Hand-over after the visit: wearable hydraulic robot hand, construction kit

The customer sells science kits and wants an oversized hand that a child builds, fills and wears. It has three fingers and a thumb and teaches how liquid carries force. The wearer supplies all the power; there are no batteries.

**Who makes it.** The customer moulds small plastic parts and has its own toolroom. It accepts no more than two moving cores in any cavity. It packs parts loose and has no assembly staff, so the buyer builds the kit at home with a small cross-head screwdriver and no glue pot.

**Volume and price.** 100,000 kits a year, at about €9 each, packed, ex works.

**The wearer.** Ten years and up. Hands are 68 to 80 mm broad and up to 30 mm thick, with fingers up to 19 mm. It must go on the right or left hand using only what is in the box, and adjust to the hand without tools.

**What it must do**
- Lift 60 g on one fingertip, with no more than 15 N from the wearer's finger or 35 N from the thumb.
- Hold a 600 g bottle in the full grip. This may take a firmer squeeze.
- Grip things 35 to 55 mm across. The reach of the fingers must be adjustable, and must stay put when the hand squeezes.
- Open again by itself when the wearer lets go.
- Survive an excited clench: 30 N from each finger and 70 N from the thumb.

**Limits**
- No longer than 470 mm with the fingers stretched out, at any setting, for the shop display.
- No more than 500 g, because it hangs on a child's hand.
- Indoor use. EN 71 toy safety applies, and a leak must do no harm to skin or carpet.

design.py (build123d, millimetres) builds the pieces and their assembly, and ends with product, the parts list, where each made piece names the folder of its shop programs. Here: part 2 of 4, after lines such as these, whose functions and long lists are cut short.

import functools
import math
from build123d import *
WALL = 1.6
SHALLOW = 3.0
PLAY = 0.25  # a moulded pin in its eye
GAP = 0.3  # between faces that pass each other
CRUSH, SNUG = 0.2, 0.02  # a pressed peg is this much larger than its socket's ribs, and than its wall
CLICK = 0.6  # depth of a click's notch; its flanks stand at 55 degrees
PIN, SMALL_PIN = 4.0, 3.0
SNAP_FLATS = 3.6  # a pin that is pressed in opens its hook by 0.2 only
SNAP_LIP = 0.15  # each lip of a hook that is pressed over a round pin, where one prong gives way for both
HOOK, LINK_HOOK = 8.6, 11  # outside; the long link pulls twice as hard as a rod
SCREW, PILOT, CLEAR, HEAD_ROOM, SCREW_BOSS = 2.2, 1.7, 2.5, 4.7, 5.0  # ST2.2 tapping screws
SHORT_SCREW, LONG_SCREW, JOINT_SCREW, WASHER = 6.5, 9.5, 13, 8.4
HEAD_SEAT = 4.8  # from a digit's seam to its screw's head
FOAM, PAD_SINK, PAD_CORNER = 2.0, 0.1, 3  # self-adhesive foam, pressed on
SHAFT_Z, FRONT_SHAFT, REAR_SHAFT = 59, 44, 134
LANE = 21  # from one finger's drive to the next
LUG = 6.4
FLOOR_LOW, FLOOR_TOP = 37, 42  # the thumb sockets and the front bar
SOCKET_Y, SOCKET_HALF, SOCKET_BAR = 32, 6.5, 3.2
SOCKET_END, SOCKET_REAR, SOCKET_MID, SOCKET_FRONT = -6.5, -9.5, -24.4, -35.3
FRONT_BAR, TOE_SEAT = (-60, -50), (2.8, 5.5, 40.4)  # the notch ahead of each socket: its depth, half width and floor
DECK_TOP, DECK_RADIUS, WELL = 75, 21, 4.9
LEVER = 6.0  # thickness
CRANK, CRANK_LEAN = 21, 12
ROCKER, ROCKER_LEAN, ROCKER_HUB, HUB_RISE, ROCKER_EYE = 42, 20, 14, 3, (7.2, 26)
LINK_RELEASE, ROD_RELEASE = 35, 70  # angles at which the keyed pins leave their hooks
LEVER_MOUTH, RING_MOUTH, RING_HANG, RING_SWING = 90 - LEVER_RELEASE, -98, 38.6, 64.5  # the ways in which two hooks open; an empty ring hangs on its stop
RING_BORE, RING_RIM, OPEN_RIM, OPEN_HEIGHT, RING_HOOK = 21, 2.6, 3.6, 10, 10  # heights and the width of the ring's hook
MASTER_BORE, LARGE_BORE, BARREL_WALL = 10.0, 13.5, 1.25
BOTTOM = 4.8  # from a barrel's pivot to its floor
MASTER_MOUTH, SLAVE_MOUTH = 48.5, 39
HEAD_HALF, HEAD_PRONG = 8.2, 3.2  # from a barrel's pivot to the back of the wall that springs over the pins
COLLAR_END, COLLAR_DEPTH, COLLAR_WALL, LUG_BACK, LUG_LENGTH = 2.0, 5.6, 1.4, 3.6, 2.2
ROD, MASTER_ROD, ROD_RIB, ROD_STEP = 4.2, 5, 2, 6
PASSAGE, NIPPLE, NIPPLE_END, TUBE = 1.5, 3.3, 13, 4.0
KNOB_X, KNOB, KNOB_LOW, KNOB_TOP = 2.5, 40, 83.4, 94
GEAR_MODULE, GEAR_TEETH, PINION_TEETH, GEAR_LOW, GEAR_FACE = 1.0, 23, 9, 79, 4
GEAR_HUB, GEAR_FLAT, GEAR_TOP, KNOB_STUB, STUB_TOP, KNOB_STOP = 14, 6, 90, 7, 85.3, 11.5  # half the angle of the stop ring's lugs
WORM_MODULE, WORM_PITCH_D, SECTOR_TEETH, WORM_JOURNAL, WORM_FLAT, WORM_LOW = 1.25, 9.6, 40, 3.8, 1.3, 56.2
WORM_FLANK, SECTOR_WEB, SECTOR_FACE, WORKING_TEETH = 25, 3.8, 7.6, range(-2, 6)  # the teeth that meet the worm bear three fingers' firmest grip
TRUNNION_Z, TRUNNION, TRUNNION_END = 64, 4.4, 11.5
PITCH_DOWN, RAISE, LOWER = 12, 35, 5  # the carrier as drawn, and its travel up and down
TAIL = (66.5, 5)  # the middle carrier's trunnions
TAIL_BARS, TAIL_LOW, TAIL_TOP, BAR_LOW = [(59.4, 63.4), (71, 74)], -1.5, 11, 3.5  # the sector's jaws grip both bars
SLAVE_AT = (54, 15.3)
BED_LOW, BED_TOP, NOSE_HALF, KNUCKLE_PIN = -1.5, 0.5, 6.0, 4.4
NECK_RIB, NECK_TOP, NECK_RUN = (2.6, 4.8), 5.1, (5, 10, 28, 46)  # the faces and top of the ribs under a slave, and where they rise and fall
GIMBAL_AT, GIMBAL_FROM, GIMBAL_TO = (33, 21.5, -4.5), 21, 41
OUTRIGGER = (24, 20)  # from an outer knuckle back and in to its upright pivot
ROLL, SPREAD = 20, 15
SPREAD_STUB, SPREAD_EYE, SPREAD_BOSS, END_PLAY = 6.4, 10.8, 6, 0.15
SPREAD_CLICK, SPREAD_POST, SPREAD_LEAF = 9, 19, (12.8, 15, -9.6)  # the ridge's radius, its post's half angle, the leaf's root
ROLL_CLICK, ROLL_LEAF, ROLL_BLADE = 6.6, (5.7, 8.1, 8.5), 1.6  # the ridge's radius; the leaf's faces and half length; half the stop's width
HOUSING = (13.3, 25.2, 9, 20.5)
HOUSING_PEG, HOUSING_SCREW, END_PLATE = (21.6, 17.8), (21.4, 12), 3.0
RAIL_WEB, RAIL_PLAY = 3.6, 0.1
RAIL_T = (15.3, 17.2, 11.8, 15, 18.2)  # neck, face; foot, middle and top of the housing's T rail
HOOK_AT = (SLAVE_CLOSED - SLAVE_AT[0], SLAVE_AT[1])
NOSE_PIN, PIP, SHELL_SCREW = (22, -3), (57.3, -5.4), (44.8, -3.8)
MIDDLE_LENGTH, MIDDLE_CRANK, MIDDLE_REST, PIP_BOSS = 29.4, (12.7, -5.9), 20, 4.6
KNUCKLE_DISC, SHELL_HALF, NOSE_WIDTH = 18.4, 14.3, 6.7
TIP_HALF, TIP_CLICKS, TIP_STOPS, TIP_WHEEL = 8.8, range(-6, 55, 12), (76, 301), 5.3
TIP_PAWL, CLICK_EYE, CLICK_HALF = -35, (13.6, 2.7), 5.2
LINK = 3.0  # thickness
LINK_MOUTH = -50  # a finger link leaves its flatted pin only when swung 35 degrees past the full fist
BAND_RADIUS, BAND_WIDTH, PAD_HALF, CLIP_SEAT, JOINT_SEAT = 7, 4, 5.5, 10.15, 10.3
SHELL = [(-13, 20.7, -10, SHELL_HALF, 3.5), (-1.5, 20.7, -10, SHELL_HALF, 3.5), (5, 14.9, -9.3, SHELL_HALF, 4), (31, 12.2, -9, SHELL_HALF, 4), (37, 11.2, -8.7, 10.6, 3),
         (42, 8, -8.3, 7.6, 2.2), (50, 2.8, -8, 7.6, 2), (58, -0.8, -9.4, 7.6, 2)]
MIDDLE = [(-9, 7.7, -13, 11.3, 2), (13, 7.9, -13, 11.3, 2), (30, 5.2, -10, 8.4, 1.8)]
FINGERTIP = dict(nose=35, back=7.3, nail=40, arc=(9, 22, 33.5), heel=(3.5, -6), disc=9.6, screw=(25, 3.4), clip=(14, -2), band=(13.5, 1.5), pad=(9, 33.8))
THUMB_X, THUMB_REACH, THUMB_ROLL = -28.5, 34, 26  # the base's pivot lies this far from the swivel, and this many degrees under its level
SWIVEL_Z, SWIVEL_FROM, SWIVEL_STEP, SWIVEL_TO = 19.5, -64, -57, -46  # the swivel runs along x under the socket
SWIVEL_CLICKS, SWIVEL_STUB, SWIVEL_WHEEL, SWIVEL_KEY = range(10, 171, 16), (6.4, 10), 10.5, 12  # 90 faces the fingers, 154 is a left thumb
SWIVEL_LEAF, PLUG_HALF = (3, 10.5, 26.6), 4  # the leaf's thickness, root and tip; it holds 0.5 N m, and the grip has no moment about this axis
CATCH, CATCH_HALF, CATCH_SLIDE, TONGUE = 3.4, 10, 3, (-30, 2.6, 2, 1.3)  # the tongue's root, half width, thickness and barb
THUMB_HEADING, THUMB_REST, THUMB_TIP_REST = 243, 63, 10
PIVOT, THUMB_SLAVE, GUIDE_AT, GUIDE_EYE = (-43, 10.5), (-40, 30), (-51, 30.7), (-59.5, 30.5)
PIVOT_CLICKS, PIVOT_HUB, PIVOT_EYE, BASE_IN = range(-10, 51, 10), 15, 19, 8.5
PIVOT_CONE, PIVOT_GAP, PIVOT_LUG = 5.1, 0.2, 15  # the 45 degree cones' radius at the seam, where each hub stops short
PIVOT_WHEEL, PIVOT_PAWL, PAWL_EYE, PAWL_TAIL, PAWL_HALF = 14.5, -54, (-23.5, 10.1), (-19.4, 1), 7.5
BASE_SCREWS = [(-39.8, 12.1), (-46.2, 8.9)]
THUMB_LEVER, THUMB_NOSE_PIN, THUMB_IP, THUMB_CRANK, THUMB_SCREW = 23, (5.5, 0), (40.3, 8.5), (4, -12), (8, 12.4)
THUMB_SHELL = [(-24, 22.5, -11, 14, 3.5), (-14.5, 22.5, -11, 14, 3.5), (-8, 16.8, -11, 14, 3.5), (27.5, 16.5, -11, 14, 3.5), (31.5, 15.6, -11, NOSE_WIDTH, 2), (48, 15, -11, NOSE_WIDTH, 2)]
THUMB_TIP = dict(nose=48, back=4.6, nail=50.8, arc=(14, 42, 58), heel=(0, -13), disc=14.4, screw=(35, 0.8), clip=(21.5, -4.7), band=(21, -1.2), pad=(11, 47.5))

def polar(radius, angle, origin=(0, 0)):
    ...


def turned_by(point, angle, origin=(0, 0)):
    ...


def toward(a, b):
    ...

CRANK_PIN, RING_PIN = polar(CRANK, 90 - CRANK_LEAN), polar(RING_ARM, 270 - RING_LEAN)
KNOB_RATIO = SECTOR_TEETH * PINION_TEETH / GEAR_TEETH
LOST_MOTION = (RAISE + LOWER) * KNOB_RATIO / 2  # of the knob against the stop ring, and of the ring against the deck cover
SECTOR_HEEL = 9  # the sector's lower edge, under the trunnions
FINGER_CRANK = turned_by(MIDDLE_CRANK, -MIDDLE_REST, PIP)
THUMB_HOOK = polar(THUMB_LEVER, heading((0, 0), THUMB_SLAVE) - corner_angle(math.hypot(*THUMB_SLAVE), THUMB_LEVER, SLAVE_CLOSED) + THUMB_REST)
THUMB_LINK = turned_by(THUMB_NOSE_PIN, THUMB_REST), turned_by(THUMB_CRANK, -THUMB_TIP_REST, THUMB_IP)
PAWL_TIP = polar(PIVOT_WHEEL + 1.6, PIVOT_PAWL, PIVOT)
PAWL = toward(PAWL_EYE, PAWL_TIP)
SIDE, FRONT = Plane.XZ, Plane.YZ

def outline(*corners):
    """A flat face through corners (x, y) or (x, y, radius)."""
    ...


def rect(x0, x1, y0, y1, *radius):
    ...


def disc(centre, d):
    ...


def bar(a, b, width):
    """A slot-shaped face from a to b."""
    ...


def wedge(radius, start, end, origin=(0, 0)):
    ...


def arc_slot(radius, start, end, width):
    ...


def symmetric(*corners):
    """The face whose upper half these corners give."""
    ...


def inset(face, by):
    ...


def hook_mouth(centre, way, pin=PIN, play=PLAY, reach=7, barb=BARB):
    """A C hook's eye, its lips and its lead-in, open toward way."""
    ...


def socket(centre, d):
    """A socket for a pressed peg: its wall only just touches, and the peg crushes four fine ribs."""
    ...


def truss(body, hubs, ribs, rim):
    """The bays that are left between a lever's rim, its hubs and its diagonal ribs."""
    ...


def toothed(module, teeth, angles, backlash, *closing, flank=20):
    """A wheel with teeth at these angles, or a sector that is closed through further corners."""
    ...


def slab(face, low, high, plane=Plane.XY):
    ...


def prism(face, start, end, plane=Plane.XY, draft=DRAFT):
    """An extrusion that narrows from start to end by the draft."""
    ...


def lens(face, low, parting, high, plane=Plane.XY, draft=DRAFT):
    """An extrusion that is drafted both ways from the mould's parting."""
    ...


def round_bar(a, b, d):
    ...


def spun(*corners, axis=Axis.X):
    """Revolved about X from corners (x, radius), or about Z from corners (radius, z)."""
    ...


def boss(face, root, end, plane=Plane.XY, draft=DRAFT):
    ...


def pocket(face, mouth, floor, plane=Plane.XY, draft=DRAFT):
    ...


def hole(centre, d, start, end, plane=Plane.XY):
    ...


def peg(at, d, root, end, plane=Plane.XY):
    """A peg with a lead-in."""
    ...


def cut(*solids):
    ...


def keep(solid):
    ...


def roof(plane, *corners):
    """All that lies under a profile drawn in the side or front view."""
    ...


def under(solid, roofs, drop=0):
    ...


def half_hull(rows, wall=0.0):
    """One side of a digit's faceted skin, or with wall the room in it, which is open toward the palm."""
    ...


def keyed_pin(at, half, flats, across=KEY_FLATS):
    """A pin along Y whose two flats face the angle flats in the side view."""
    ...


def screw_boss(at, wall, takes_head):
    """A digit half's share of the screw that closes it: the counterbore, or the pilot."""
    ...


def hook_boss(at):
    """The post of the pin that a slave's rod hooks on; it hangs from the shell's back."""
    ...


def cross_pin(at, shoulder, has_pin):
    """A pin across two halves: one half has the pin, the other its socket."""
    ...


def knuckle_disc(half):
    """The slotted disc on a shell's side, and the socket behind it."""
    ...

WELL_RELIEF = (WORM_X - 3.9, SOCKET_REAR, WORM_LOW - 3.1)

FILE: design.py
def gear_hub(face):
    return face & rect(-10, 10, -GEAR_FLAT, GEAR_FLAT)


def make_knob_gear():
    """Turns on the cover's stub, and the rib across its groove drives the stop ring. The knob is pressed on its hub."""
    with BuildPart() as gear:
        add(slab(toothed(GEAR_MODULE, GEAR_TEETH, [k * 360 / GEAR_TEETH for k in range(GEAR_TEETH)], 0.15), 0, GEAR_FACE))
        boss(gear_hub(disc((0, 0), GEAR_HUB)), GEAR_FACE, GEAR_TOP - GEAR_LOW)
        pocket(wedge(8.7, LOWER * KNOB_RATIO - LOST_MOTION - KNOB_STOP, LOWER * KNOB_RATIO + KNOB_STOP) - disc((0, 0), KNOB_STUB + 4), -0.1, 2.2)
        pocket(disc((0, 0), KNOB_STUB + PLAY), -0.1, 7, draft=0.6)
        pocket(disc((0, 0), 9.4), GEAR_TOP - GEAR_LOW + 0.1, 6)
    return gear.part


def make_knob():
    r, top = KNOB / 2, KNOB_TOP - KNOB_LOW
    with BuildPart() as knob:
        add(spun((0, top - 1.2), (12.4, top - 1.2, 2), (14.2, top, 2), (r - 0.3, top, 4), (r, 0), (r - 1.7, 0), (r - 1.95, top - 1.8, 2.3), (14.8, top - 1.8), (13, top - 3), (0, top - 3), axis=Axis.Z))
        boss(disc((0, 0), GEAR_HUB + 3.2), top - 2.5, 0)
        flats = outline(*(polar((GEAR_HUB - CRUSH) / 2 / math.cos(math.pi / 10), 18 + 36 * k) for k in range(10)))
        pocket(gear_hub(flats), GEAR_LOW + GEAR_FACE - KNOB_LOW, top - 3)
        # openings that tell which way to turn
        marks = [arc_slot(10.2, 15, 130, 1.2), arc_slot(10.2, -130, -15, 1.2), bar((-2.2, -3.8), (2.2, -3.8), 1.1), bar((-2, 3.4), (2, 3.4), 1.1) + bar((0, 1.4), (0, 5.4), 1.1)]
        marks += [outline(polar(9, way * 143), polar(11.8, way * 143), polar(10.3, way * 160)) for way in (1, -1)]
        pocket(marks, top - 1.1, top - 3.1)
    return knob.part


def make_sector():
    """Drawn in the carrier's side view about the trunnions. Its jaws take the moment on the two tail bars, and a finger snaps in between these."""
    step = 360 / SECTOR_TEETH
    front, catch, rear = TAIL_BARS[0][0] + 1.3 - TAIL[0], TAIL_BARS[1][0] - 0.15 - TAIL[0], TAIL_BARS[1][1] + 0.05 - TAIL[0]
    low, top = BAR_LOW - TAIL[1] - 0.05, TAIL_TOP - TAIL[1] + 0.05
    heel = [turned_by((x, -SECTOR_HEEL), -PITCH_DOWN) for x in (0, 21.5)]
    finger = [(catch - 2.4, top), (catch - 0.5, top - 0.4), (catch, top - 0.4), (catch, top + 1.2), (catch - 6.8, top + 1.2), (catch - 6.8, top + 2.1), (catch + 1, top + 2.1), (catch + 1, top)]
    with BuildPart() as sector:
        body = toothed(WORM_MODULE, SECTOR_TEETH, [k * step - PITCH_DOWN for k in range(WORKING_TEETH[0], 10)], 0.2, (-1, 24), (front, 20.5), (front, top + 0.5), (front + 0.5, top), *finger,
                       (rear, top), (rear, low), (front + 0.5, low), (front, low - 0.5), (front, -6), *heel, flank=WORM_FLANK)
        rim = lambda less: wedge(30, -60, (WORKING_TEETH[-1] + 0.5) * step - PITCH_DOWN - less / 2) - disc((0, 0), 2 * (21.2 + less))
        add(slab(body - rim(0.5), -SECTOR_WEB / 2, SECTOR_WEB / 2))
        add(lens((body & rim(0)).face(), -SECTOR_FACE / 2, 0, SECTOR_FACE / 2))
        add(slab(outline((front + 0.5, top + 2.2), (rear - 1.2, top + 2.2), (rear - 1.2, top + 0.3), (rear + 0.3, top + 0.3), (rear + 0.3, -8), (rear + 4.4, -8), (rear + 4.4, top + 7, 5), (front + 0.5, top + 7)), -2.7, 2.7))
        bays = (wedge(20.8, -25, 52) - rect(-10, rear + 5.5, -20, 30) - [bar((0, 0), polar(30, a), 1.4) for a in (-2, 22)]).faces()
        for way in (1, -1):
            pocket(list(bays), way * 2, way * 0.9)
    return sector.part


# Finger carriers


def carrier_nose():
    """The beam with the knuckle pins, and the fork whose flatted pin the finger link passes only when it is swung right back."""
    (reach, drop), cheek_y = NOSE_PIN, LINK / 2 + GAP
    beam = lens(symmetric((-reach - 4, 3), (-9, 3), (-5.5, NOSE_HALF), (12, NOSE_HALF)), -8, 0, 5)
    add(beam & slab(outline((-reach - 2.8, drop - 2.6, 2), (-reach - 2.8, drop + 2.6, 2), (-5, 3.2), (8, 3.2), (13, BED_TOP), (13, BED_LOW), (5, -3.2), (-7, -3.2)), -9, 9, SIDE))
    for mouth in (-7, 3):
        pocket(rect(-reach - 5, -reach + 7, -cheek_y, cheek_y), mouth, drop)
    add(round_bar((-reach, -2.5, drop), (-reach, 2.5, drop), SMALL_PIN) & slab(rect(-30, 0, -3, 3), drop - 1.1, drop + 1.1))
    add(round_bar((0, 2 - SHELL_HALF, 0), (0, SHELL_HALF - 2, 0), KNUCKLE_PIN))
    pocket([symmetric((-reach + 8.6, 1.4), (-8, 1.5), (-4.8, 4.3), (-1, 4.3)), rect(1, 8, -4.3, 4.3)], -5.5, 0.4)


def neck_ribs():
    """Two ribs under the slave lead the moment of its thrust from the nose into the bed."""
    (inner, outer), (start, rise, fall, end) = NECK_RIB, NECK_RUN
    top = roof(SIDE, (start, 3), (rise, NECK_TOP), (fall, NECK_TOP), (end, BED_TOP - 0.1))
    add([prism(rect(start, end, way * inner, way * outer), BED_TOP - 0.05, NECK_TOP + 1) & top for way in (1, -1)])


def slave_pins(relief):
    """The stub pins that a slave swings on, over the relief through which the core forms them."""
    x, z = SLAVE_AT
    pocket([rect(x - 2.6, x + 2.6, way * 3.7, way * relief, 0.8) for way in (1, -1)], BED_LOW - 0.1, z)
    add([round_bar((x, way * 4.2, z), (x, way * (relief + 0.4), z), PIN) for way in (1, -1)])


def make_middle_carrier():
    neck, face, foot, middle, top = RAIL_T
    with BuildPart() as carrier:
        carrier_nose()
        tray = symmetric((11, 5.8), (22, 13.1), (62, 13.1))
        add(lens(tray, BED_LOW, middle, 21) & lens(rect(0, 60.2, -20, 20), BED_LOW, TAIL[1], 21) & prism(rect(11.4, 70, -20, 20), BED_LOW, 21)
            & roof(SIDE, (10, 3), (23, 4.5, 3), (27, 20.5), (56.5, 20.5), (58.6, 13), (62, 13)))
        pocket(symmetric((9, 2.4), (22.6, 11.3), (27, 11.3), (31, 10), (58.8, 10)), 21, BED_TOP)
        neck_ribs()
        # the keel and the thick foot of the rear wall lead the tail's moment into the tray
        add(prism(rect(36, 59, -2, 2), 0, 7) & roof(SIDE, (35, 0.4), (50, 6.8), (60, 6.8)))
        boss(rect(56.4, 59, -11, 11), 0, 7.4)
        slave_pins(10.5)
        for way in (1, -1):
            # T rails for the gimbal housings
            add(slab(rect(GIMBAL_FROM + 5, GIMBAL_TO, way * 12, way * (neck + 0.5)), middle - RAIL_WEB / 2, middle + RAIL_WEB / 2))
            add(lens(rect(GIMBAL_FROM, GIMBAL_TO, way * neck, way * face), foot, middle, top))
            # tail and trunnion
            add(lens(rect(TAIL_BARS[0][0], TAIL_BARS[1][1], way * 2.1, way * (WELL - GAP)), TAIL_LOW, TAIL[1], TAIL_TOP))
            add(round_bar((TAIL[0], way * 3, TAIL[1]), (TAIL[0], way * TRUNNION_END, TAIL[1]), TRUNNION))
        add([lens(rect(x0, x1, -3, 3), BAR_LOW, TAIL[1], TAIL_TOP) for x0, x1 in TAIL_BARS])
    return carrier.part


def spread_leaf(pivot):
    """The leaf ahead of the eye; the gimbal's ridge clicks into its three notches."""
    front, rear, root = SPREAD_LEAF
    notches = [polar(SPREAD_CLICK + 0.02, 180 + k * SPREAD / 2, pivot) for k in range(3)]
    body = outline((front, root + 0.5), (front + 0.2, pivot[1] + 2), (front + 0.9, pivot[1] - 3.2), (rear + 0.2, pivot[1] - 3.2), (rear - 0.1, pivot[1]), (rear, root + 0.5))
    boss(body, BED_LOW, SPREAD_BOSS, draft=0.6)
    for k, ((x0, y0), (x1, y1)) in enumerate(zip(notches, notches[1:])):
        crest = polar(SPREAD_CLICK - CLICK, 180 + (k + 0.5) * SPREAD / 2, pivot)
        add(slab(outline((x0 - 0.5, y0 - 0.15), (x0, y0 - 0.15), (crest[0], crest[1] + 0.04), (crest[0], crest[1] - 0.04), (x1, y1 + 0.15), (x0 - 0.5, y1 + 0.15)), BED_LOW, SPREAD_BOSS))


def side_carrier():
    pivot = (OUTRIGGER[0], -OUTRIGGER[1])
    front, _, root = SPREAD_LEAF
    with BuildPart() as carrier:
        carrier_nose()
        add(slab(outline((11, -5.8), (front + 0.3, -8), (20, -11), (49, -11), (49, 10.2), (25, 10.2), (11, 5.8)), BED_LOW, BED_LOW + 3))
        neck_ribs()
        # the leaf-shaped fin outside, and the short one inside
        fin = outline((22.5, 8.8), (23, 14, 1.5), (45, 19, 30), (54, 18.5, 6), (61, 12, 2), (60, 8.8))
        fin_roofs = [roof(FRONT, (8, 20.5), (13, 20, 5), (20, 12)), roof(SIDE, (21.5, 11), (34, 19.5, 12), (54, 21, 8), (62, 16))]
        add(under(prism(fin, BED_LOW, 22), fin_roofs))
        cut(under(prism(outline((24.6, 10.6), (24.8, 12.4), (45, 16.7), (53.3, 16.6), (58.6, 11.6), (58.4, 10.6)), BED_LOW - 0.1, 22), fin_roofs, 2.1))
        add(under(prism(outline((41, -8.8), (44, -12.8, 1), (57, -12.8, 2), (58, -8.8)), BED_LOW, 22), [roof(SIDE, (40, 6), (47, 18.5), (59, 19.5))]))
        # a wall and two ribs lead the finger's moment to the eye on the gimbal's stub
        boss(outline((21, -12.7), (46, -12.7), (46, -9), (21, -9)), BED_LOW, 8.6)
        boss(outline((front, root), (16.2, root), (16.3, -12), (19, -13.5), (19.2, -18), (28.8, -18), (29.4, -13.8), (32, -12), (32, -8.7), (front + 6, -8.7), (front + 2, -6), (front, -6)), BED_LOW, SPREAD_BOSS)
        boss(disc(pivot, SPREAD_EYE), BED_LOW, SPREAD_BOSS)
        pocket(rect(22, 26, -14.4, -12.8), SPREAD_BOSS + 0.1, BED_LOW + 3)
        cut(slab(outline((46, BED_LOW - 1), (63, BED_LOW - 1), (63, 9), (49.5, BED_LOW + 0.6), (49.5, BED_LOW - 0.5)), -25, 25, SIDE))
        slave_pins(9.5)
        # the gimbal's post meets these lugs at the ends of the spread
        spread_leaf(pivot)
        for face, corners in ((180 - SPREAD_POST, [(16.3, -11), (22, -11)]), (180 + SPREAD + SPREAD_POST, [(18.6, -25.4), (24, -25.3)])):
            add(slab(outline(pivot, polar(8.1, face, pivot), *corners), BED_LOW, BED_LOW + 3))
        pocket(disc(pivot, SPREAD_STUB + PLAY), BED_LOW - 0.1, SPREAD_BOSS + 0.1)
    return carrier.part


def make_outer_carrier():
    return side_carrier()


def make_index_carrier():
    return mirror(side_carrier(), Plane.XZ)


@functools.cache
def make_gimbal():
    """Rolls on its two pins and carries an outer finger on its stub. The finger itself is pushed from click to click, with no wheel or switch."""
    front, rear, table, top = GIMBAL_FROM - GIMBAL_AT[0], GIMBAL_TO - GIMBAL_AT[0], BED_LOW - GIMBAL_AT[2], SPREAD_BOSS - GIMBAL_AT[2]
    half = SPREAD_EYE / 2
    with BuildPart() as gimbal:
        add(slab(symmetric((front + END_PLAY, 2.6), (-7.5, 3.4), (-4.6, half), (4.6, half), (rear - END_PLAY, 2.6)), -2, table - GAP))
        boss(disc((0, 0), SPREAD_EYE - 0.2), table - 1, table)
        add(round_bar((front - END_PLATE + 0.5, 0, 0), (rear + END_PLATE, 0, 0), PIN))
        boss(rect(front - 2.4, front + 3, -ROLL_BLADE, ROLL_BLADE), 0, -6.4)
        boss(disc((0, 0), SPREAD_STUB), table - 0.1, top + END_PLAY)
        # the post and ridge of the spread's clicks, and a ridge on each side for those of the roll
        boss(wedge(SPREAD_CLICK - CLICK - 0.2, 180 - SPREAD_POST, 180 + SPREAD_POST) - disc((0, 0), SPREAD_EYE + 0.5), table - 1, top, draft=0.6)
        add(slab(symmetric((-SPREAD_CLICK, 0.1), (1.2 - SPREAD_CLICK, 0.75)), table - 1, top))
        ridge = Rot(0, 0, -ROLL / 2) * symmetric((half - 0.4, 0.75), (ROLL_CLICK, 0.18))
        add([Rot(0, 0, turn) * slab(ridge, -4, 4, FRONT) for turn in (0, 180)])
        pocket(rect(-4.4, 4.4, -2.3, 2.3, 1), -2.1, 0.6)
        hole((0, 0), PILOT, 0, 12)
    return gimbal.part


@functools.cache
def make_gimbal_housing():
    """Slides on the carrier's T rail; drawn in the front view, about its middle. The hump on its leaf keeps the gimbal at either end of the roll."""
    neck, face, foot, middle, top = RAIL_T
    y0, y1, z0, z1 = HOUSING
    half, (_, y, z), (near, far, reach) = (GIMBAL_TO - GIMBAL_FROM) / 2, GIMBAL_AT, ROLL_LEAF
    with BuildPart() as housing:
        lip, web = neck - RAIL_PLAY, RAIL_WEB / 2 + RAIL_PLAY
        slot = rect(y0 - 1, neck, middle - web, middle + web) + rect(lip, face + RAIL_PLAY, foot - RAIL_PLAY, top + RAIL_PLAY)
        add(lens(outline((y0, z0), (y1, z0, 1), (y1, z1, 2.5), (y0, z1, 1)) - slot, -half, 0, half))
        add(lens(outline((y - far, z0 + 0.5), (y - near, z0 + 0.5), (y - near, z + 6), (y - ROLL_CLICK, z + 1.6), (y - ROLL_CLICK, z - 1.6), (y - far + 0.2, z - 1.6)), -reach, 0, reach, draft=0.6))
        add(slab(Pos(y - ROLL_CLICK, z) * symmetric((-0.5, 0.95), (0, 0.95), (CLICK, 0.53)), -SHALLOW, SHALLOW))
        for way in (1, -1):
            cut(slab(socket(HOUSING_PEG, SMALL_PIN), way * (half + 0.1), way * (half - 3)))
            pocket(disc(HOUSING_PEG, SMALL_PIN - 0.5), way * (half - 2.9), 0, draft=0.6)
            pocket(disc(HOUSING_SCREW, PILOT + 0.1), way * (half + 0.1), 0, draft=0.6)
    return housing.part


def gimbal_plate(front):
    """Closes one end of a housing, and bears the gimbal's pin. A screw holds it, and its peg, which points to +Z, keeps it from turning."""
    y0, y1, z0, z1 = HOUSING
    axis = GIMBAL_AT[1:]
    with BuildPart() as plate:
        low = axis[1] - (8.2 if front else 4)
        add(slab(outline((y0, z1, 1.5), (y1, z1, 2.5), (y1, low, 3), (y0 + (2 if front else 4), low, 3), (y0, 2, 4)), -END_PLATE, 0))
        if front:
            boss(disc(((y0 + y1) / 2, 8), 10), 0.1 - END_PLATE, -END_PLATE - 0.8)
            pocket(bar(polar(2.4, 135, ((y0 + y1) / 2, 8)), polar(2.4, -45, ((y0 + y1) / 2, 8)), 1.4), -END_PLATE - 0.9, -END_PLATE)
            hole(HOUSING_SCREW, HEAD_ROOM, -END_PLATE - 1, -END_PLATE)
            blade = rect(0, 6.6, 0.02 - ROLL_BLADE, ROLL_BLADE - 0.02)
            cut(*[Pos(*axis) * Rot(0, 0, -90 - turn) * slab(blade, -END_PLATE, 1) for turn in (0, ROLL / 2, ROLL)])
        hole(axis, PIN + PLAY, -4, 1)
        hole(HOUSING_SCREW, CLEAR, -4, 1)
        peg(HOUSING_PEG, SMALL_PIN, 0, 2.8)
    return plate.part


def make_outer_front_plate():
    return gimbal_plate(True)


def make_index_front_plate():
    return mirror(gimbal_plate(True), Plane.YZ)


def make_outer_rear_plate():
    return mirror(gimbal_plate(False), Plane.XY)


def make_index_rear_plate():
    return mirror(make_outer_rear_plate(), Plane.YZ)


# Fingers


def shell_half(takes_head):
    with BuildPart() as shell:
        add(half_hull(SHELL))
        keep(prism(outline((-11.5, 23), (-9.1, -9.1, 8), (PIP[0], -12), (PIP[0], 23)), 0, 20))
        boss(bar((50.6, 0.4), (52.4, -0.6), 5.4), 0, 8.4)
        cut(half_hull(SHELL, WALL) - hook_boss(HOOK_AT))
        pocket(outline((10, -1), (26, -2), (31.2, -2), (31.2, -12), (10, -12)), SHELL_HALF + 1, SHELL_HALF - 0.5)
        pocket(outline((25.5, -2), (32.6, 6, 1), (37, 6, 1), (41.5, 0.6, 1), (39.5, -2.4, 1)), SHELL_HALF + 0.5, 4)
        # windows in the back, cut along the seam
        for window in (symmetric((1.2, 5, 2), (9.5, 5, 1), (11, 3.6, 1), (30.5, 3.6, 3), (32.5, 0)), bar((47, 0), (49.4, 0), 3.2), rect(-6.8, -5.3, -2.4, 2.4)):
            cut(slab(window, -25, -1.5 if window.center().X > 40 else -8, SIDE) & prism(rect(-20, 60, -5, 30), -1, 9))
        knuckle_disc(SHELL_HALF)
        cross_pin(HOOK_AT, ROD / 2 + GAP, not takes_head)
        boss(disc(SHELL_SCREW, 8), 6.5, 8.3)
        screw_boss(SHELL_SCREW, 7, takes_head)
        if not takes_head:
            pocket(disc(SHELL_SCREW, 4.6), 8.4, 7.3)
        add(slab(disc(PIP, 8.6), 5.6, 8.6))
        hole(PIP, PIP_BOSS + PLAY, 0, 10)
    return shell.part


@functools.cache
def make_shell_right():
    return shell_half(True)


@functools.cache
def make_shell_left():
    return mirror(shell_half(False), Plane.XY)

def middle_half(takes_head):
    dip = (MIDDLE_LENGTH, 0)
    with BuildPart() as middle:
        add(half_hull(MIDDLE))
        keep(prism(outline((-8, -0.6, 3), (-4.2, 6.4, 4), (0.6, 10), (MIDDLE_LENGTH - 2, 10), (MIDDLE_LENGTH - 2, -4.8), (24, -5.4), (20, -8.7, 8), (12, -11.8, 14), (3, -10.7, 8), (-3.5, -7, 6)), 0, 12))
        boss(disc(dip, 2 * TIP_WHEEL), 0, NOSE_WIDTH, draft=0.6)
        boss(wedge(7, TIP_STOPS[0] - TIP_CLICKS[0] + 0.6, TIP_STOPS[1] - TIP_CLICKS[-1] - 0.6, dip), 0, NOSE_WIDTH - 0.05)
        cut(half_hull(MIDDLE, WALL + 0.3) & prism(outline((-12, 20), (-12, -20), (15.5, -20), (15.5, -8.5), (22.5, -2), (22.5, 20)), -1, 12))
        pocket(outline((-12, -14), (0.5, -14), (0.5, 12), (-12, 12)), -0.5, 9)
        pocket(disc(dip, 7), -0.5, 2.9)
        pocket(disc(dip, 10.4) + outline((MIDDLE_LENGTH - 2.4, 9), (MIDDLE_LENGTH - 2.4, 0), (19.5, -8), (19.5, -14), (36, -14), (36, 9)), 11.5, NOSE_WIDTH)
        cut(slab(bar((18.2, 0), (22.6, 0), 5), -12, -2, SIDE))
        pocket(bar(MIDDLE_CRANK, (22, -12), 7.4), -0.5, LINK / 2 + GAP)
        boss(disc((0, 0), 11), 10, 12)
        pocket(disc((0, 0), 9) - disc((0, 0), 6.8), 12.2, 11.5)
        boss(disc((0, 0), PIP_BOSS), 9.5, 3 if takes_head else -3, draft=0.6)
        if takes_head:
            hole((0, 0), HEAD_ROOM, 13, JOINT_SEAT)
            hole((0, 0), CLEAR, 11, 0)
        else:
            hole((0, 0), PILOT, -4, JOINT_SCREW - JOINT_SEAT + 0.8)
        boss(disc(MIDDLE_CRANK, SMALL_PIN + 2.6), 9.6, LINK / 2 + GAP)
        cross_pin(MIDDLE_CRANK, LINK / 2 + GAP, not takes_head)
        hole(dip, PIN + PLAY, 0, 10)
        notch = symmetric((TIP_WHEEL - CLICK - 0.1, 0.12), (TIP_WHEEL + 0.1, 0.55))
        pocket([Pos(*dip) * Rot(0, 0, TIP_PAWL - bend) * notch for bend in TIP_CLICKS], NOSE_WIDTH + 0.1, -0.1, draft=0.6)
    return middle.part


@functools.cache
def make_middle_right():
    return middle_half(True)


@functools.cache
def make_middle_left():
    return mirror(middle_half(False), Plane.XY)


def tip_half(sizes, takes_head, crank=None):
    """Half a fingertip or thumb tip: a round belly for the pad, a flat nail, and a waist for the foam band."""
    nose, back, (cx, cy, radius) = sizes["nose"], sizes["back"], sizes["arc"]
    plan = lambda less: slab(outline((-10, -1), (nose - less + 0.1, -1), (nose - less, TIP_HALF - less, BAND_RADIUS - less), (-10, TIP_HALF - less)), -30, 30, SIDE)
    belly = lambda less: Pos(cx, cy) * spun((0, -1), (radius - less + 0.02, -1), (radius - less - 0.1, PAD_HALF + 0.6 - less / 2), (radius - less - 2.8, TIP_HALF + 0.1 - less), (0, TIP_HALF + 0.1 - less), axis=Axis.Z)
    with BuildPart() as tip:
        boss(outline((0, back), (nose + 2, back), (nose + 2, -20), (cx + 4, -20), (cx - 2, cy - radius), sizes["heel"], (0, -3) if sizes["heel"][0] else (-0.5, -3)), 0, TIP_HALF + 1)
        keep(plan(0) & belly(0))
        add(prism(rect(sizes["band"][0] - 4, sizes["nail"] + 1, back - WALL, back + 0.02), 0, 10) & slab(outline((0, -1), (sizes["nail"] + 0.2, -1), (sizes["nail"], 9.8, 7), (12, 9.8), (8, TIP_HALF - 1), (0, TIP_HALF - 1)), -30, 30, SIDE))
        cut(prism(rect(8.4, nose + 2, -20, back - WALL), -0.5, TIP_HALF) & plan(1.8) & belly(1.8))
        boss(disc((0, 0), sizes["disc"]), NOSE_WIDTH + GAP, NOSE_WIDTH + GAP + 3)
        add(spun((0, 9.9), (sizes["disc"] / 2 - 0.2, 9.9), (sizes["disc"] / 2 - 0.9, 10.7), (0, 10.7), axis=Axis.Z))
        pocket([disc((0, 0), 13.2 if crank else 11.4), wedge(25, *((30, 295) if crank else TIP_STOPS)) & rect(-30, 8, -30, 30), rect(2, 10, -4, back - WALL - 0.1)], -0.5, NOSE_WIDTH + GAP)
        boss(disc((0, 0), PIN), NOSE_WIDTH + GAP, NOSE_WIDTH + GAP - 3)
        screw_boss(sizes["screw"], TIP_HALF - 1.2, takes_head)
        boss(disc(sizes["clip"], 5.4), TIP_HALF - 0.5, CLIP_SEAT)
        boss(disc(sizes["clip"], 5.4), TIP_HALF - 0.5, TIP_HALF - 3.4)
        cut(slab(socket(sizes["clip"], SMALL_PIN), CLIP_SEAT - 3.2, CLIP_SEAT + 1))
        # grip teeth along the belly
        for k in range(4):
            spot = polar(radius - 1.5, -90 + math.degrees((10 + 3.6 * k + (radius - 33) / 4) / radius), (cx, cy))
            boss(disc(spot, 1.8), PAD_HALF + 0.3, PAD_HALF + 2.6)
        if crank:
            pocket(disc(crank, 7.2), -0.5, LINK / 2 + GAP)
            boss(disc(crank, SMALL_PIN + 2.6), TIP_HALF - 1.2, LINK / 2 + GAP)
            cross_pin(crank, LINK / 2 + GAP, not takes_head)
        else:
            pocket(outline((3.2, -3.5), (4.4, -5.9), (9.5, -5.9), (9.5, -3.5)), -0.5, CLICK_HALF + GAP)
            boss(bar(CLICK_EYE, (CLICK_EYE[0], back - 3.2), SMALL_PIN + 2.8), TIP_HALF - 1, CLICK_HALF + END_PLAY)
            boss(disc(CLICK_EYE, SMALL_PIN), CLICK_HALF + 1, 0.5, draft=0.6)
    return tip.part


@functools.cache
def make_tip_right():
    return tip_half(FINGERTIP, True)


@functools.cache
def make_tip_left():
    return mirror(tip_half(FINGERTIP, False), Plane.XY)


@functools.cache
def make_tip_click():
    """A leaf on the fingertip's pegs; its pawl presses into the notches of the middle segment's nose."""
    back, floor = FINGERTIP["back"] - WALL - 0.05, TIP_WHEEL - CLICK - 0.05
    leaf = [turned_by(p, TIP_PAWL) for p in ((4.4, 9.7), (5.8, -0.9), (6.9, -0.9), (6.1, 7.7), (7.5, 8.4))]
    with BuildPart() as click:
        body = outline((leaf[0][0] + 0.4, back), *leaf, (21, back - 1.6), (21, back)) + disc(CLICK_EYE, 5.8)
        add(lens(body.face() - disc(CLICK_EYE, SMALL_PIN + 0.1), -CLICK_HALF, 0, CLICK_HALF, draft=0.6))
        add(Rot(0, 0, TIP_PAWL) * slab(symmetric((floor, 0.08), (5.6, 0.74), (6.1, 0.74)), -CLICK_HALF, CLICK_HALF))
    return click.part


def pad_angles(sizes):
    cx, _, radius = sizes["arc"]
    return [math.degrees(math.asin((x - cx) / radius)) - 90 for x in sizes["pad"]]


def belly_pad(sizes):
    cx, cy, radius = sizes["arc"]
    with BuildPart() as pad:
        add(slab(wedge(radius - PAD_SINK + FOAM, *pad_angles(sizes), (cx, cy)) - disc((cx, cy), 2 * (radius - PAD_SINK)), -PAD_HALF, PAD_HALF))
    return pad.part


def band_start(sizes):
    return sizes["band"][0] + 1.6


def nose_band(sizes):
    """A foam strip round the nose; the clips pinch its ends."""
    low = sizes["band"][1]
    loop = lambda out: symmetric((band_start(sizes), TIP_HALF + out), (sizes["nose"] + out, TIP_HALF + out, BAND_RADIUS + out))
    with BuildPart() as band:
        add(slab(loop(FOAM) - loop(0), -low - BAND_WIDTH, -low, SIDE))
    return band.part


@functools.cache
def make_tip_pad():
    return belly_pad(FINGERTIP)


@functools.cache
def make_tip_band():
    return nose_band(FINGERTIP)


@functools.cache
def make_pad_clip():
    with BuildPart() as clip:
        add(slab(outline((-4.4, 7.6, 0.8), (-4.4, 0.8, 1), (0, -3.8, 2), (4.4, 0.8, 1), (4.4, 7.6, 0.8)), 0, 1.4))
        peg((0, 0), SMALL_PIN, 0, -2.9)
        hole((0, 0), 1.2, 2, -1)
    return clip.part


def digit_link(length, kink, mouth):
    """A C hook on the carrier's nose, an eye on the next joint's crank."""
    with BuildPart() as link:
        spine = [(0, 0), (13, 0), (17, -kink), (length - 10, -kink), (length, 0)] if kink else [(0, 0), (length, 0)]
        add([slab(bar(a, b, 4.2), -LINK / 2, LINK / 2) for a, b in zip(spine, spine[1:])])
        add([slab(face, -LINK / 2, LINK / 2) for face in (bar((0.2, 1), (1.4, 1), 9), disc((length, 0), 7))])
        for way in (1, -1):
            pocket([bar((7.5, 0), (12, 0), 1.9), bar((18, -kink), (length - 11, -kink), 1.9)] if kink else bar((7.5, 0), (length - 5.5, 0), 1.9), way * 1.6, way * 0.6)
        cut(slab(hook_mouth((0, 0), mouth, SMALL_PIN), -2, 2))
        hole((length, 0), SMALL_PIN + PLAY, -2, 2)
    return link.part


@functools.cache
def make_finger_link():
    return digit_link(math.dist(NOSE_PIN, FINGER_CRANK), 1.5, LINK_MOUTH)


# Thumb


def plug_core():
    """The stepped pin that hollows the plug's stub and forms its screw's pilot."""
    end, step = SWIVEL_FROM - THUMB_X - 1, SWIVEL_STEP - THUMB_X + 2.2
    return Pos(0, THUMB_REACH) * spun((end, 0), (end, PILOT / 2 - 0.05), (step, PILOT / 2 + 0.05), (step, 2.2), (40, 2.9), (40, 0))


def make_thumb_plug():
    """Drawn in the thumb's plane. Its stub swivels in the catch, where a leaf clicks on the wheel; its eye and notched rim set the thumb's spread."""
    end, step, face = (x - THUMB_X for x in (SWIVEL_FROM, SWIVEL_STEP, SWIVEL_TO))
    (small, large), (thick, root, tip), hub = SWIVEL_STUB, SWIVEL_LEAF, SWIVEL_STUB[1] / 2 + 1.6
    first, last = (THUMB_HEADING + PIVOT_PAWL + PIVOT_CLICKS[k] for k in (0, -1))
    leaf, spine, rib = face + END_PLAY, face + END_PLAY + thick + 1.2, THUMB_REACH - hub - 1
    with BuildPart() as plug:
        arm = outline((-8, 3.8), (leaf, 4.4, 1), (leaf, tip), (leaf + 0.65 * thick, tip), (leaf + thick, root, 0.55), (spine, root, 0.55), (spine, THUMB_REACH), (-3, THUMB_REACH), (-3, 14, 8), (2, 8))
        add(lens(arm, -PLUG_HALF, 0, PLUG_HALF))
        add(Pos(face, 0) * slab(symmetric((-CLICK - 0.05, 0.12), (0.3, 0.78)), -tip, SWIVEL_WHEEL - 0.4 - THUMB_REACH, SIDE))
        add(Pos(0, THUMB_REACH) * spun((end - 0.1, 0), (end - 0.1, small / 2 - 0.3), (end + 0.4, small / 2), (step + GAP, small / 2), (step + GAP, large / 2 - 0.4), (step + GAP + 0.5, large / 2),
                                       (face, large / 2), (face, hub), (-4, hub), (-2, 2.7), (-2, 0)))
        add(slab(wedge(8, -SWIVEL_KEY, SWIVEL_KEY, (THUMB_REACH, 0)), face - 2.3, face + 2, FRONT))
        add(lens(disc((0, 0), PIVOT_EYE), GAP - BASE_IN, 0, BASE_IN - GAP))
        add(lens(wedge(PIVOT_WHEEL, first - 7, last + 7), -PAWL_HALF, 0, PAWL_HALF, draft=0.6))
        notch = symmetric((PIVOT_WHEEL - CLICK - 0.15, 0.12), (PIVOT_WHEEL + 0.1, 0.65))
        cut(*[Rot(0, 0, THUMB_HEADING + PIVOT_PAWL + spread) * lens(notch, -BASE_IN, 0, BASE_IN, draft=-0.6) for spread in PIVOT_CLICKS])
        for way in (1, -1):
            pocket(outline((spine + 0.6, 6.2, 0.5), (-8.8, 6, 0.5), (-5.2, 9.4, 1), (-5.2, rib, 1), (spine + 2.4, rib, 1), (spine + 2.4, root - 1), (spine + 0.6, root - 2.6, 0.5)), way * (PLUG_HALF + 0.1), way * 1.2)
            pocket(arc_slot(10.7, first + 8, last - 8, 2.2), way * BASE_IN, way * 1.2)
        bore = [(PIVOT_CONE + 0.6, 0.6), (PIVOT_HUB / 2 + 0.1, PIVOT_HUB / 2 + 0.1 - PIVOT_CONE), (PIVOT_HUB / 2 + 0.2, BASE_IN), (0, BASE_IN)]
        cut(spun(*bore, *((r, -z) for r, z in bore[::-1]), axis=Axis.Z), plug_core())
        # the lug of the thumb's base runs in this notch
        pocket(wedge(10.7, THUMB_HEADING + PIVOT_CLICKS[0] - PIVOT_LUG - 0.5, THUMB_HEADING + PIVOT_CLICKS[-1] + PIVOT_LUG + 0.5), BASE_IN, BASE_IN - 2.8)
    return plug.part


def make_thumb_click():
    """A tapered leaf on the base's pegs, with its tail against the base's neck. Its pawl holds 2 N m, a firm grip."""
    length, tail = math.dist(PAWL_EYE, PAWL_TIP), tuple((PAWL.inverse() * Pos(*PAWL_TAIL)).position)[:2]
    pawl = Pos(*PIVOT) * Rot(0, 0, PIVOT_PAWL) * symmetric((PIVOT_WHEEL - CLICK - 0.1, 0.15), (PIVOT_WHEEL + 0.1, 0.65), (PIVOT_WHEEL + 1.5, 0.9))
    with BuildPart() as click:
        add(lens((symmetric((0, 1.6), (length + 1, 0.75)) + disc((0, 0), PIN + 3.2)).face(), -PAWL_HALF, 0, PAWL_HALF, draft=0.6))
        add(lens((toward((0, 0), tail) * symmetric((0, 2.4), (math.hypot(*tail), 1.3)) + disc(tail, 2.76)).face(), -6, 0, 6, draft=2.7))
        add(slab(PAWL.inverse() * pawl, 0.5 - PAWL_HALF, PAWL_HALF - 0.5))
        for way in (1, -1):
            pocket(disc((0, 0), PIN + 0.2), way * (PAWL_HALF + 0.1), 0, draft=0.6)
    return click.part


def swivel_core():
    """The catch's stepped bore and the face of its wheel, with the notches and the race of the plug's stop."""
    (small, large), depth = ((d + PLAY) / 2 for d in SWIVEL_STUB), CLICK + 0.1
    bore = spun((SWIVEL_FROM - 1, 0), (SWIVEL_FROM - 1, small - 0.03), (SWIVEL_STEP, small + 0.05), (SWIVEL_STEP, large - 0.05), (SWIVEL_TO + 1, large + 0.08), (SWIVEL_TO + 1, 0))
    race = slab(wedge(8.3, SWIVEL_CLICKS[0] - SWIVEL_KEY - 0.3, SWIVEL_CLICKS[-1] + SWIVEL_KEY + 0.3), SWIVEL_TO - 2.5, SWIVEL_TO + 1, FRONT)
    notch = slab(Pos(SWIVEL_TO, 0) * symmetric((-depth, 0.09), (0.3, 0.78)), 6.9, SWIVEL_WHEEL + 0.3, SIDE)
    face = slab(rect(-12, 12, -12, FLOOR_LOW - CATCH - 3.1 - SWIVEL_Z), SWIVEL_TO, 40, FRONT)
    return Pos(0, 0, SWIVEL_Z) * bore.fuse(face, race, *[Rot(roll, 0, 0) * notch for roll in SWIVEL_CLICKS])


def toe_core():
    """The mouth of the catch's toe, and the window that cores the bearing's hanger."""
    x0, x1, low = FRONT_BAR[0] - 0.05, FRONT_BAR[0] + TOE_SEAT[0] + 1, SWIVEL_Z + 5.8
    window = prism(rect(SWIVEL_FROM + 2.2, SWIVEL_STEP - 0.7, low, FLOOR_LOW - CATCH - 0.6, 1), -14, 9.5, SIDE, 0.6)
    return slab(rect(x0, x1, FLOOR_LOW, TOE_SEAT[2] + 0.1), -14, TOE_SEAT[1] + 1, SIDE).fuse(window, slab(rect(SWIVEL_FROM, x1 + 1, low - 1, FLOOR_TOP), -40, -13, SIDE))


def make_thumb_catch():
    """Fits all three sockets. It is slid toward the wrist until its toe grips the front bar and its hooks the rear bar; the tongue then snaps up behind that bar, and a push on its tab frees it."""
    low, (root, half, thick, barb), (depth, seat_half, seat) = FLOOR_LOW - CATCH, TONGUE, TOE_SEAT
    toe, rear, inner, outer = FRONT_BAR[0] - 0.05, SOCKET_REAR - 0.05, half + 1.1, SOCKET_HALF - 0.1
    with BuildPart() as catch:
        add(lens(symmetric((SWIVEL_FROM - 0.5, CATCH_HALF + 1.2, 2), (SWIVEL_TO + 4, CATCH_HALF + 1.2), (-34, CATCH_HALF), (rear, CATCH_HALF, 2)), low, low + 1.7, FLOOR_LOW))
        for x, r in ((SWIVEL_FROM - 0.15, 6.2), (SWIVEL_STEP - 2.7, 8), (SWIVEL_TO - 4.2, SWIVEL_WHEEL - 0.1)):
            hanger = outline((-r - 0.4, low), (-r + 0.1, SWIVEL_Z - r, r - 0.2), (r - 0.1, SWIVEL_Z - r, r - 0.2), (r + 0.4, low))
            add(slab(hanger, x - 1, SWIVEL_TO, FRONT) & prism(rect(x, 0, -20, 20), low, 5, draft=0.6))
        for way in (1, -1):
            add(prism(rect(SWIVEL_TO - 1, -20, way * (CATCH_HALF - 2.6), way * (CATCH_HALF - 0.4)), low, low - 4) & slab(outline((-50, low), (-50, low - 3), (-38, low - 3), (-22, low)), -20, 20, SIDE))
        pocket(rect(FRONT_BAR[0] + depth + 1.5, SWIVEL_TO - 2.4, -5.8, 5.8, 1), FLOOR_LOW + 0.1, SWIVEL_Z + 10)
        pocket(rect(FRONT_BAR[0] + depth + 1.8, SWIVEL_TO - 4.1, -5.5, 5.5, 0.7), SWIVEL_Z + 10.5, SWIVEL_Z + 6.6)
        add(prism(rect(toe - 3.4, toe + depth, 0.1 - seat_half, seat_half - 0.1), FLOOR_LOW, seat + 2.7) - slab(rect(toe + depth - 0.3, 0, -9, 9), FLOOR_LOW, 50))
        # tongue, barb and tab
        cut(slab(rect(root, 0, -inner, inner), low - 1, FLOOR_LOW + 1))
        add(slab(rect(root - 1, SOCKET_END + 5, -half, half), FLOOR_LOW - thick, FLOOR_LOW))
        add(slab(outline((SOCKET_END + 0.1, FLOOR_LOW), (SOCKET_END + 0.1, FLOOR_LOW + barb), (SOCKET_END + 1.1, FLOOR_LOW + barb), (SOCKET_END + 3, FLOOR_LOW)), -half, half, SIDE))
        boss(rect(SOCKET_END + 3.2, SOCKET_END + 5.4, -4.5, 4.5, 0.8), FLOOR_LOW, low - 3)
        # two ribs between the socket's walls, and two hooks
        for way in (1, -1):
            boss(rect(SOCKET_MID + CATCH_SLIDE + 0.3, WELL_RELIEF[0] - 0.1, way * (inner + 0.1), way * outer), FLOOR_LOW - 0.4, FLOOR_LOW + 2.8)
            hook = outline((rear - 3.2, FLOOR_LOW), (rear, FLOOR_LOW), (rear - 0.06, FLOOR_TOP + 0.05), (rear + 1.9, FLOOR_TOP + 0.05), (rear + 1.85, FLOOR_TOP + 2.4), (rear - 3, FLOOR_TOP + 2.4, 1.2))
            add(slab(hook, -9, 9, SIDE) & prism(rect(rear - 4, 0, way * inner, way * outer), FLOOR_LOW, FLOOR_TOP + 3))
        cut(swivel_core(), toe_core())
    return catch.part


def thumb_base_half(takes_head):
    """The two screws draw the hubs' cones into the plug's eye, and take up its play."""
    with BuildPart() as base:
        plan = outline((-55.3, 32.6, 1.6), (-39.5, 35), (-35.2, 35, 2), (-21, 12), (-12, 4.4), (THUMB_NOSE_PIN[0] + 3, 3.6, 3), (THUMB_NOSE_PIN[0] + 3, -3.6, 3), (-22, -3), (-34, 0), (-46, 18))
        add(prism(plan, 0, 12) & slab(outline((-60, BASE_IN), (-60, BASE_IN + 2), (-21, BASE_IN + 2), (-14, NOSE_HALF), (12, NOSE_HALF), (12, LINK / 2 + GAP), (-11, LINK / 2 + GAP), (-11.1, 0),
                                              (-18, 0), (-18.3, BASE_IN - 2), (-21.5, BASE_IN)), -50, 50, SIDE))
        pocket(outline((-16.8, -1.6), (-12.6, -1.7), (-12.6, 3.2), (-16.8, 6.3)), -0.1, 4.3)
        boss(disc(PIVOT, 20.4), BASE_IN, BASE_IN + 3)
        r = PIVOT_HUB / 2
        add(Pos(*PIVOT) * spun((0, PIVOT_GAP), (PIVOT_CONE + PIVOT_GAP, PIVOT_GAP), (r - 0.1, r - 0.1 - PIVOT_CONE), (r, BASE_IN), (0, BASE_IN), axis=Axis.Z))
        pocket([disc(polar(3, a, PIVOT), 3.8) for a in (117, 297)], -0.1, BASE_IN)
        for at in BASE_SCREWS:
            if takes_head:
                pocket(disc(at, HEAD_ROOM), BASE_IN + 3.1, HEAD_SEAT)
                hole(at, CLEAR, -1, 6)
            else:
                hole(at, PILOT, -1, 5.6)
                pocket(disc(at, HEAD_ROOM), BASE_IN + 3.1, 7)
        if takes_head:
            pocket(bar(BASE_SCREWS[0], polar(2.8, 27, BASE_SCREWS[0]), HEAD_ROOM + 0.2), BASE_IN + 3.1, BASE_IN + 1.2)
            boss(wedge(PIVOT_EYE / 2, -PIVOT_LUG, PIVOT_LUG, PIVOT) - disc(PIVOT, PIVOT_HUB - 1), BASE_IN + 0.3, BASE_IN - 2.4)
            cut(slab(socket(GUIDE_AT, 2), 0, 12))
            boss(disc(THUMB_NOSE_PIN, SMALL_PIN), LINK / 2 + 1, -LINK / 2 - 2.2, draft=0.6)
        else:
            hole(THUMB_NOSE_PIN, SMALL_PIN, 0, 4.5)
            hole(GUIDE_AT, 2.1, 0, 12)
        boss(disc(PAWL_EYE, PIN + 1), BASE_IN + 0.5, PAWL_HALF + END_PLAY)
        boss(disc(PAWL_EYE, PIN + 0.1), PAWL_HALF + 0.5, 0.5, draft=0.6)
        boss(disc(THUMB_SLAVE, 7.6), BASE_IN + 1, BASE_IN + 3.2)
        pocket(disc(THUMB_SLAVE, 4), BASE_IN + 3.3, BASE_IN + 1.6)
        boss(disc(THUMB_SLAVE, PIN), BASE_IN + 0.5, 4.2, draft=0.6)
        boss(disc((0, 0), KNUCKLE_PIN), NOSE_HALF - 0.5, 12, draft=0.6)
    return base.part


def make_thumb_base_upper():
    return thumb_base_half(True)


def make_thumb_base_lower():
    return mirror(thumb_base_half(False), Plane.XY)


def thumb_shell_half(takes_head):
    half = THUMB_SHELL[0][3]
    with BuildPart() as shell:
        add(half_hull(THUMB_SHELL))
        keep(prism(outline((-15, 24), (-22.5, 16, 1), (-7, -2), (8, -5.8), (29, -1.9), (33, 2.6), (THUMB_IP[0], 2.8), (THUMB_IP[0], 24)), 0, 20))
        boss(disc(THUMB_IP, 12.4), 0, NOSE_WIDTH - 0.05)
        cut((half_hull(THUMB_SHELL, WALL + 0.2) & prism(rect(-30, THUMB_IP[0] + 3.5, -40, 30), -1, 20)) - hook_boss(THUMB_HOOK))
        boss(outline((11.5, -4.75), (27.5, -1.8), (27.5, -0.35), (11.5, -3.3)), half - 1, 0)
        pocket([disc(THUMB_HOOK, HOOK), rect(18, 30, -6, 1)], -0.5, ROD / 2 + GAP)
        pocket(outline((15.5, 10.5, 1.5), (26.5, 10.5, 1.5), (23.5, 1.3, 1.5), (15.5, 1.3, 1.5)), half + 0.5, half - 4)
        knuckle_disc(half)
        cross_pin(THUMB_HOOK, ROD / 2 + GAP, not takes_head)
        screw_boss(THUMB_SCREW, half - 1.6, takes_head)
        hole(THUMB_IP, PIN + PLAY, 0, 10)
    return shell.part


def make_thumb_shell_upper():
    return thumb_shell_half(False)


def make_thumb_shell_lower():
    return mirror(thumb_shell_half(True), Plane.XY)


def make_thumb_tip_upper():
    return tip_half(THUMB_TIP, False, THUMB_CRANK)


def make_thumb_tip_lower():
    return mirror(tip_half(THUMB_TIP, True, THUMB_CRANK), Plane.XY)


def make_thumb_pad():
    return belly_pad(THUMB_TIP)


def make_thumb_band():
    return nose_band(THUMB_TIP)


def make_thumb_link():
    return digit_link(math.dist(*THUMB_LINK), 0, -90)


def make_tube_guide():
    """The thumb's tube runs down through its eye, along the base's pivot. Its post is shut in between the base's halves."""
    with BuildPart() as guide:
        add(slab(outline((-48.6, 33, 1.5), (-57, 37, 3), (-64.5, 33, 3), (-67.5, 22, 2), (-61, 18.5, 2), (-48.6, 28, 1.5)), BASE_IN - WALL, BASE_IN))
        boss(disc(GUIDE_AT, 4), BASE_IN - 1, 0.05 - BASE_IN)
        cut(slab(disc(GUIDE_EYE, TUBE + 2), 0, 12), slab(bar((-63.5, 22.6), (-60, 23.6), 2.4), 0, 12))
        peg(GUIDE_AT, 2, BASE_IN, BASE_IN + 2)
        peg(GUIDE_AT, 2, 0.05 - BASE_IN, -BASE_IN - 1.9)
    return guide.part


# Rings, levers and links


def ribbed(body, hooks, ribs, rim):
    """A lever with C hooks (centre, way, outside), cored on both sides to a truss."""
    add(slab(body + [disc(at, d) for at, _, d in hooks], -LEVER / 2, LEVER / 2))
    for way in (1, -1):
        pocket(truss(body, [disc(at, d + 1) for at, _, d in hooks], ribs, rim), way * LEVER / 2, way * 0.9)
    cut(*[slab(hook_mouth(at, way), -6, 6) for at, way, _ in hooks])


@functools.cache
def make_ring_lever():
    with BuildPart() as lever:
        body = outline((0, 21.5), (-10, 13), (-34, -23), (-38, -54), (-30.4, -55.2), (-24.5, -26.5), (-2.6, -5), (4.6, -1), (9, 19.5))
        add(slab(bar(polar(3.4, -58, RING_PIN), polar(6.6, -65, RING_PIN), 2.2), -LEVER / 2, LEVER / 2))  # keeps the ring from dropping
        ribs = [(6.5, 12), (-9, 12), (-6, -6), (-18, 0), (-14, -15), (-26, -12), (-25.5, -26), (-34, -24), (-27, -36), (-36.5, -42), (-29, -48)]
        ribbed(body, [((0, 0), LEVER_MOUTH, LINK_HOOK), (CRANK_PIN, 90 - CRANK_LEAN, LINK_HOOK)], ribs, 1.6)
        add(lens(disc(RING_PIN, HOOK + 0.4), -RING_HOOK / 2, 0, RING_HOOK / 2))  # wide, against the twist of a ring that stands to one side
        cut(slab(hook_mouth((0, 0), LEVER_MOUTH, reach=12), -4, 4), lens(hook_mouth(RING_PIN, RING_MOUTH), -6, 0, 6, draft=-0.6))
    return lever.part


@functools.cache
def make_rocker():
    """Drawn upright, with its spine toward the wrist. The hub stands above the shaft, so that the frame's lugs keep it off the wearer's hand."""
    link, hub, half = turned_by(CRANK_PIN, ROCKER_LEAN), (0, HUB_RISE), (LANE - LUG) / 2 - GAP
    with BuildPart() as rocker:
        body = outline((-3, 6), (-1.6, 12), (-5, 16), (-0.6, 23), (1, 30), (-3.6, 40), (4, 43), (7.4, 38), (7.4, 14), (6.6, HUB_RISE))
        ribbed(body, [(link, 98, LINK_HOOK), ((0, ROCKER), 90, HOOK)], [(7, 10), (-1, 14), (7, 20), (1.4, 27), (7, 33)], 1.4)
        boss(disc(ROCKER_EYE, 4.6), -LEVER / 2, 0)
        boss(disc(ROCKER_EYE, 4.6), LEVER / 2, 0)
        hole(ROCKER_EYE, 2, -4, 4)
        add(lens(disc(hub, ROCKER_HUB), -half, 0, half))
        for way in (1, -1):
            pocket(disc(hub, ROCKER_HUB - 3.2), way * (half + 0.1), way * 1.9)
        cut(slab(hook_mouth((0, 0), -90), -2, 2))
        for way in (1, -1):
            pocket(symmetric((0, 2.6), (8, 2.9)).rotate(Axis.Z, -90), way * (half + 0.1), way * 1.85)
    return rocker.part


def pin_fork(x, way, length, half=6.0, hook=LEVER):
    """Two cheeks that reach from x along way, for a pin in a lever's hook."""
    inner = hook / 2 + GAP
    add([slab(rect(x - way * 2.8, x + way * length, side * inner, side * half), -2.5, 2.5) for side in (1, -1)])


@functools.cache
def make_long_link():
    length = REAR_SHAFT - FRONT_SHAFT
    with BuildPart() as link:
        body = symmetric((10, 6), (24, 3.2), (length - 24, 3.2), (length - 10, 6))
        add(slab(body, -2.5, 2.5))
        for way in (1, -1):
            pocket(inset(body, 1.3) - [rect(x - 0.6, x + 0.6, -6, 6) for x in (24, length / 2, length - 24)], way * 2.5, way * 0.6)
        pin_fork(0, 1, 10.5)
        pin_fork(length, -1, 10.5)
        add(keyed_pin(0, 4, 180 - CRANK_LEAN - LINK_RELEASE))
        add(keyed_pin(length, 4, 180 - CRANK_LEAN, SNAP_FLATS))
    return link.part


def control_ring(centres, openings=()):
    """The pin lies along Y at the origin, and the rings behind it. An open ring has a deeper rim."""
    rim, half = (OPEN_RIM, OPEN_HEIGHT / 2) if openings else (RING_RIM, 2)
    neck = RING_HOOK / 2 + 2.2
    with BuildPart() as ring:
        x, y = centres[0]
        pin_fork(0, 1, 7, neck, RING_HOOK)
        add(slab(outline((6, -neck), (x - 4, min(y - 5, -neck)), (x - 4, max(y + 5, neck)), (6, neck)), -1.8, 1.8))
        cut(slab(disc(centres[0], RING_BORE + 1), -2, 2))
        for at in centres:
            add(Pos(*at) * spun(*[(RING_BORE / 2 + dr, z, 1.1) for dr, z in ((0.15, -half), (rim - 0.15, -half), (rim, 0), (rim - 0.15, half), (0.15, half))], (RING_BORE / 2, 0), axis=Axis.Z))
        for k, start, end in openings:
            for way in (1, -1):
                pocket(wedge(RING_BORE / 2 + rim + 0.5, start, end, centres[k]), way * 6, 0)
        add(keyed_pin(0, neck - 1, 0, SNAP_FLATS))
    return ring.part


@functools.cache
def make_index_ring():
    """Turned over, it serves the outer lever too."""
    return control_ring([(26, -4)], [(0, 45, 127)])


def make_middle_ring():
    return control_ring([(19.5, 0)])


# Cylinders


def barrel_tube(bore, mouth, lugs=0):
    """The tube, with two barbs for its collar. Its ends are slightly conical, for draft."""
    r = bore / 2 + BARREL_WALL
    add(spun((BOTTOM - 1.9, 0), (BOTTOM - 1.4, r, 0.6), (mouth - 0.15, r), (mouth, bore / 2 + 0.3), (mouth - 0.6, bore / 2), (BOTTOM, bore / 2), (BOTTOM, 0)))
    x = mouth - LUG_BACK
    for turn in (lugs, lugs + 180):
        add(Rot(turn, 0, 0) * slab(outline((x, r - 0.6), (x, r + 0.55), (x + 0.6, r + 0.55), (x + LUG_LENGTH, r - 0.3), (x + LUG_LENGTH, r - 0.6)), -1.8, 1.8))


def pivot_head():
    """Two flanges, with a keyhole from each side that snaps over a stub pin. The front wall bears the thrust, and the thinner rear one springs."""
    add(lens(symmetric((-3.9, 7), (-2.3, 7), (-2.3, 3.9), (2.3, 3.9), (2.3, 7), (3.9, 7)), -HEAD_HALF, 0, HEAD_HALF))
    relief = outline((-4.4, 3.9), (-HEAD_PRONG, 2.3), (-HEAD_PRONG, -2.8), (-1, -2.8), (-1, -8), (-4.4, -8))
    for way in (1, -1):
        pocket(hook_mouth((0, 0), -90, reach=8, barb=SNAP_LIP), way * (HEAD_HALF + 0.1), way * 2.2)
        pocket(relief, way * (HEAD_HALF + 0.1), way * 2.2)


def nipple(turn):
    r = NIPPLE / 2
    add(Rot(0, 0, turn) * spun((1, 0), (1, r), (NIPPLE_END - 3.4, r), (NIPPLE_END - 3.2, r + 0.25), (NIPPLE_END, r - 0.05), (NIPPLE_END, 0)))


def bore_core(bore, mouth):
    """The bore with its lead-in, run on past the mouth."""
    return spun((BOTTOM, 0), (BOTTOM, bore / 2), (mouth - 0.6, bore / 2), (mouth, bore / 2 + 0.3), (mouth + 40, bore / 2 + 0.3), (mouth + 40, 0))


def waterway(turn):
    """The two core pins that meet in a barrel's head."""
    return round_bar((BOTTOM + 1, 0, 0), (-PASSAGE / 2 - 0.1, 0, 0), PASSAGE + 0.2), Rot(0, 0, turn) * round_bar((0, 0, 0), (NIPPLE_END + 40, 0, 0), PASSAGE)


@functools.cache
def make_master_barrel():
    with BuildPart() as barrel:
        barrel_tube(MASTER_BORE, MASTER_MOUTH)
        pivot_head()
        nipple(180)
        cut(*waterway(180))
    return barrel.part


@functools.cache
def make_slave_barrel():
    with BuildPart() as barrel:
        barrel_tube(LARGE_BORE, SLAVE_MOUTH, 90)
        pivot_head()
        add(slab(rect(-2.5, 2.5, 3, 6.8), -1.9, 1.9))
        nipple(90)
        cut(*waterway(90))
    return barrel.part
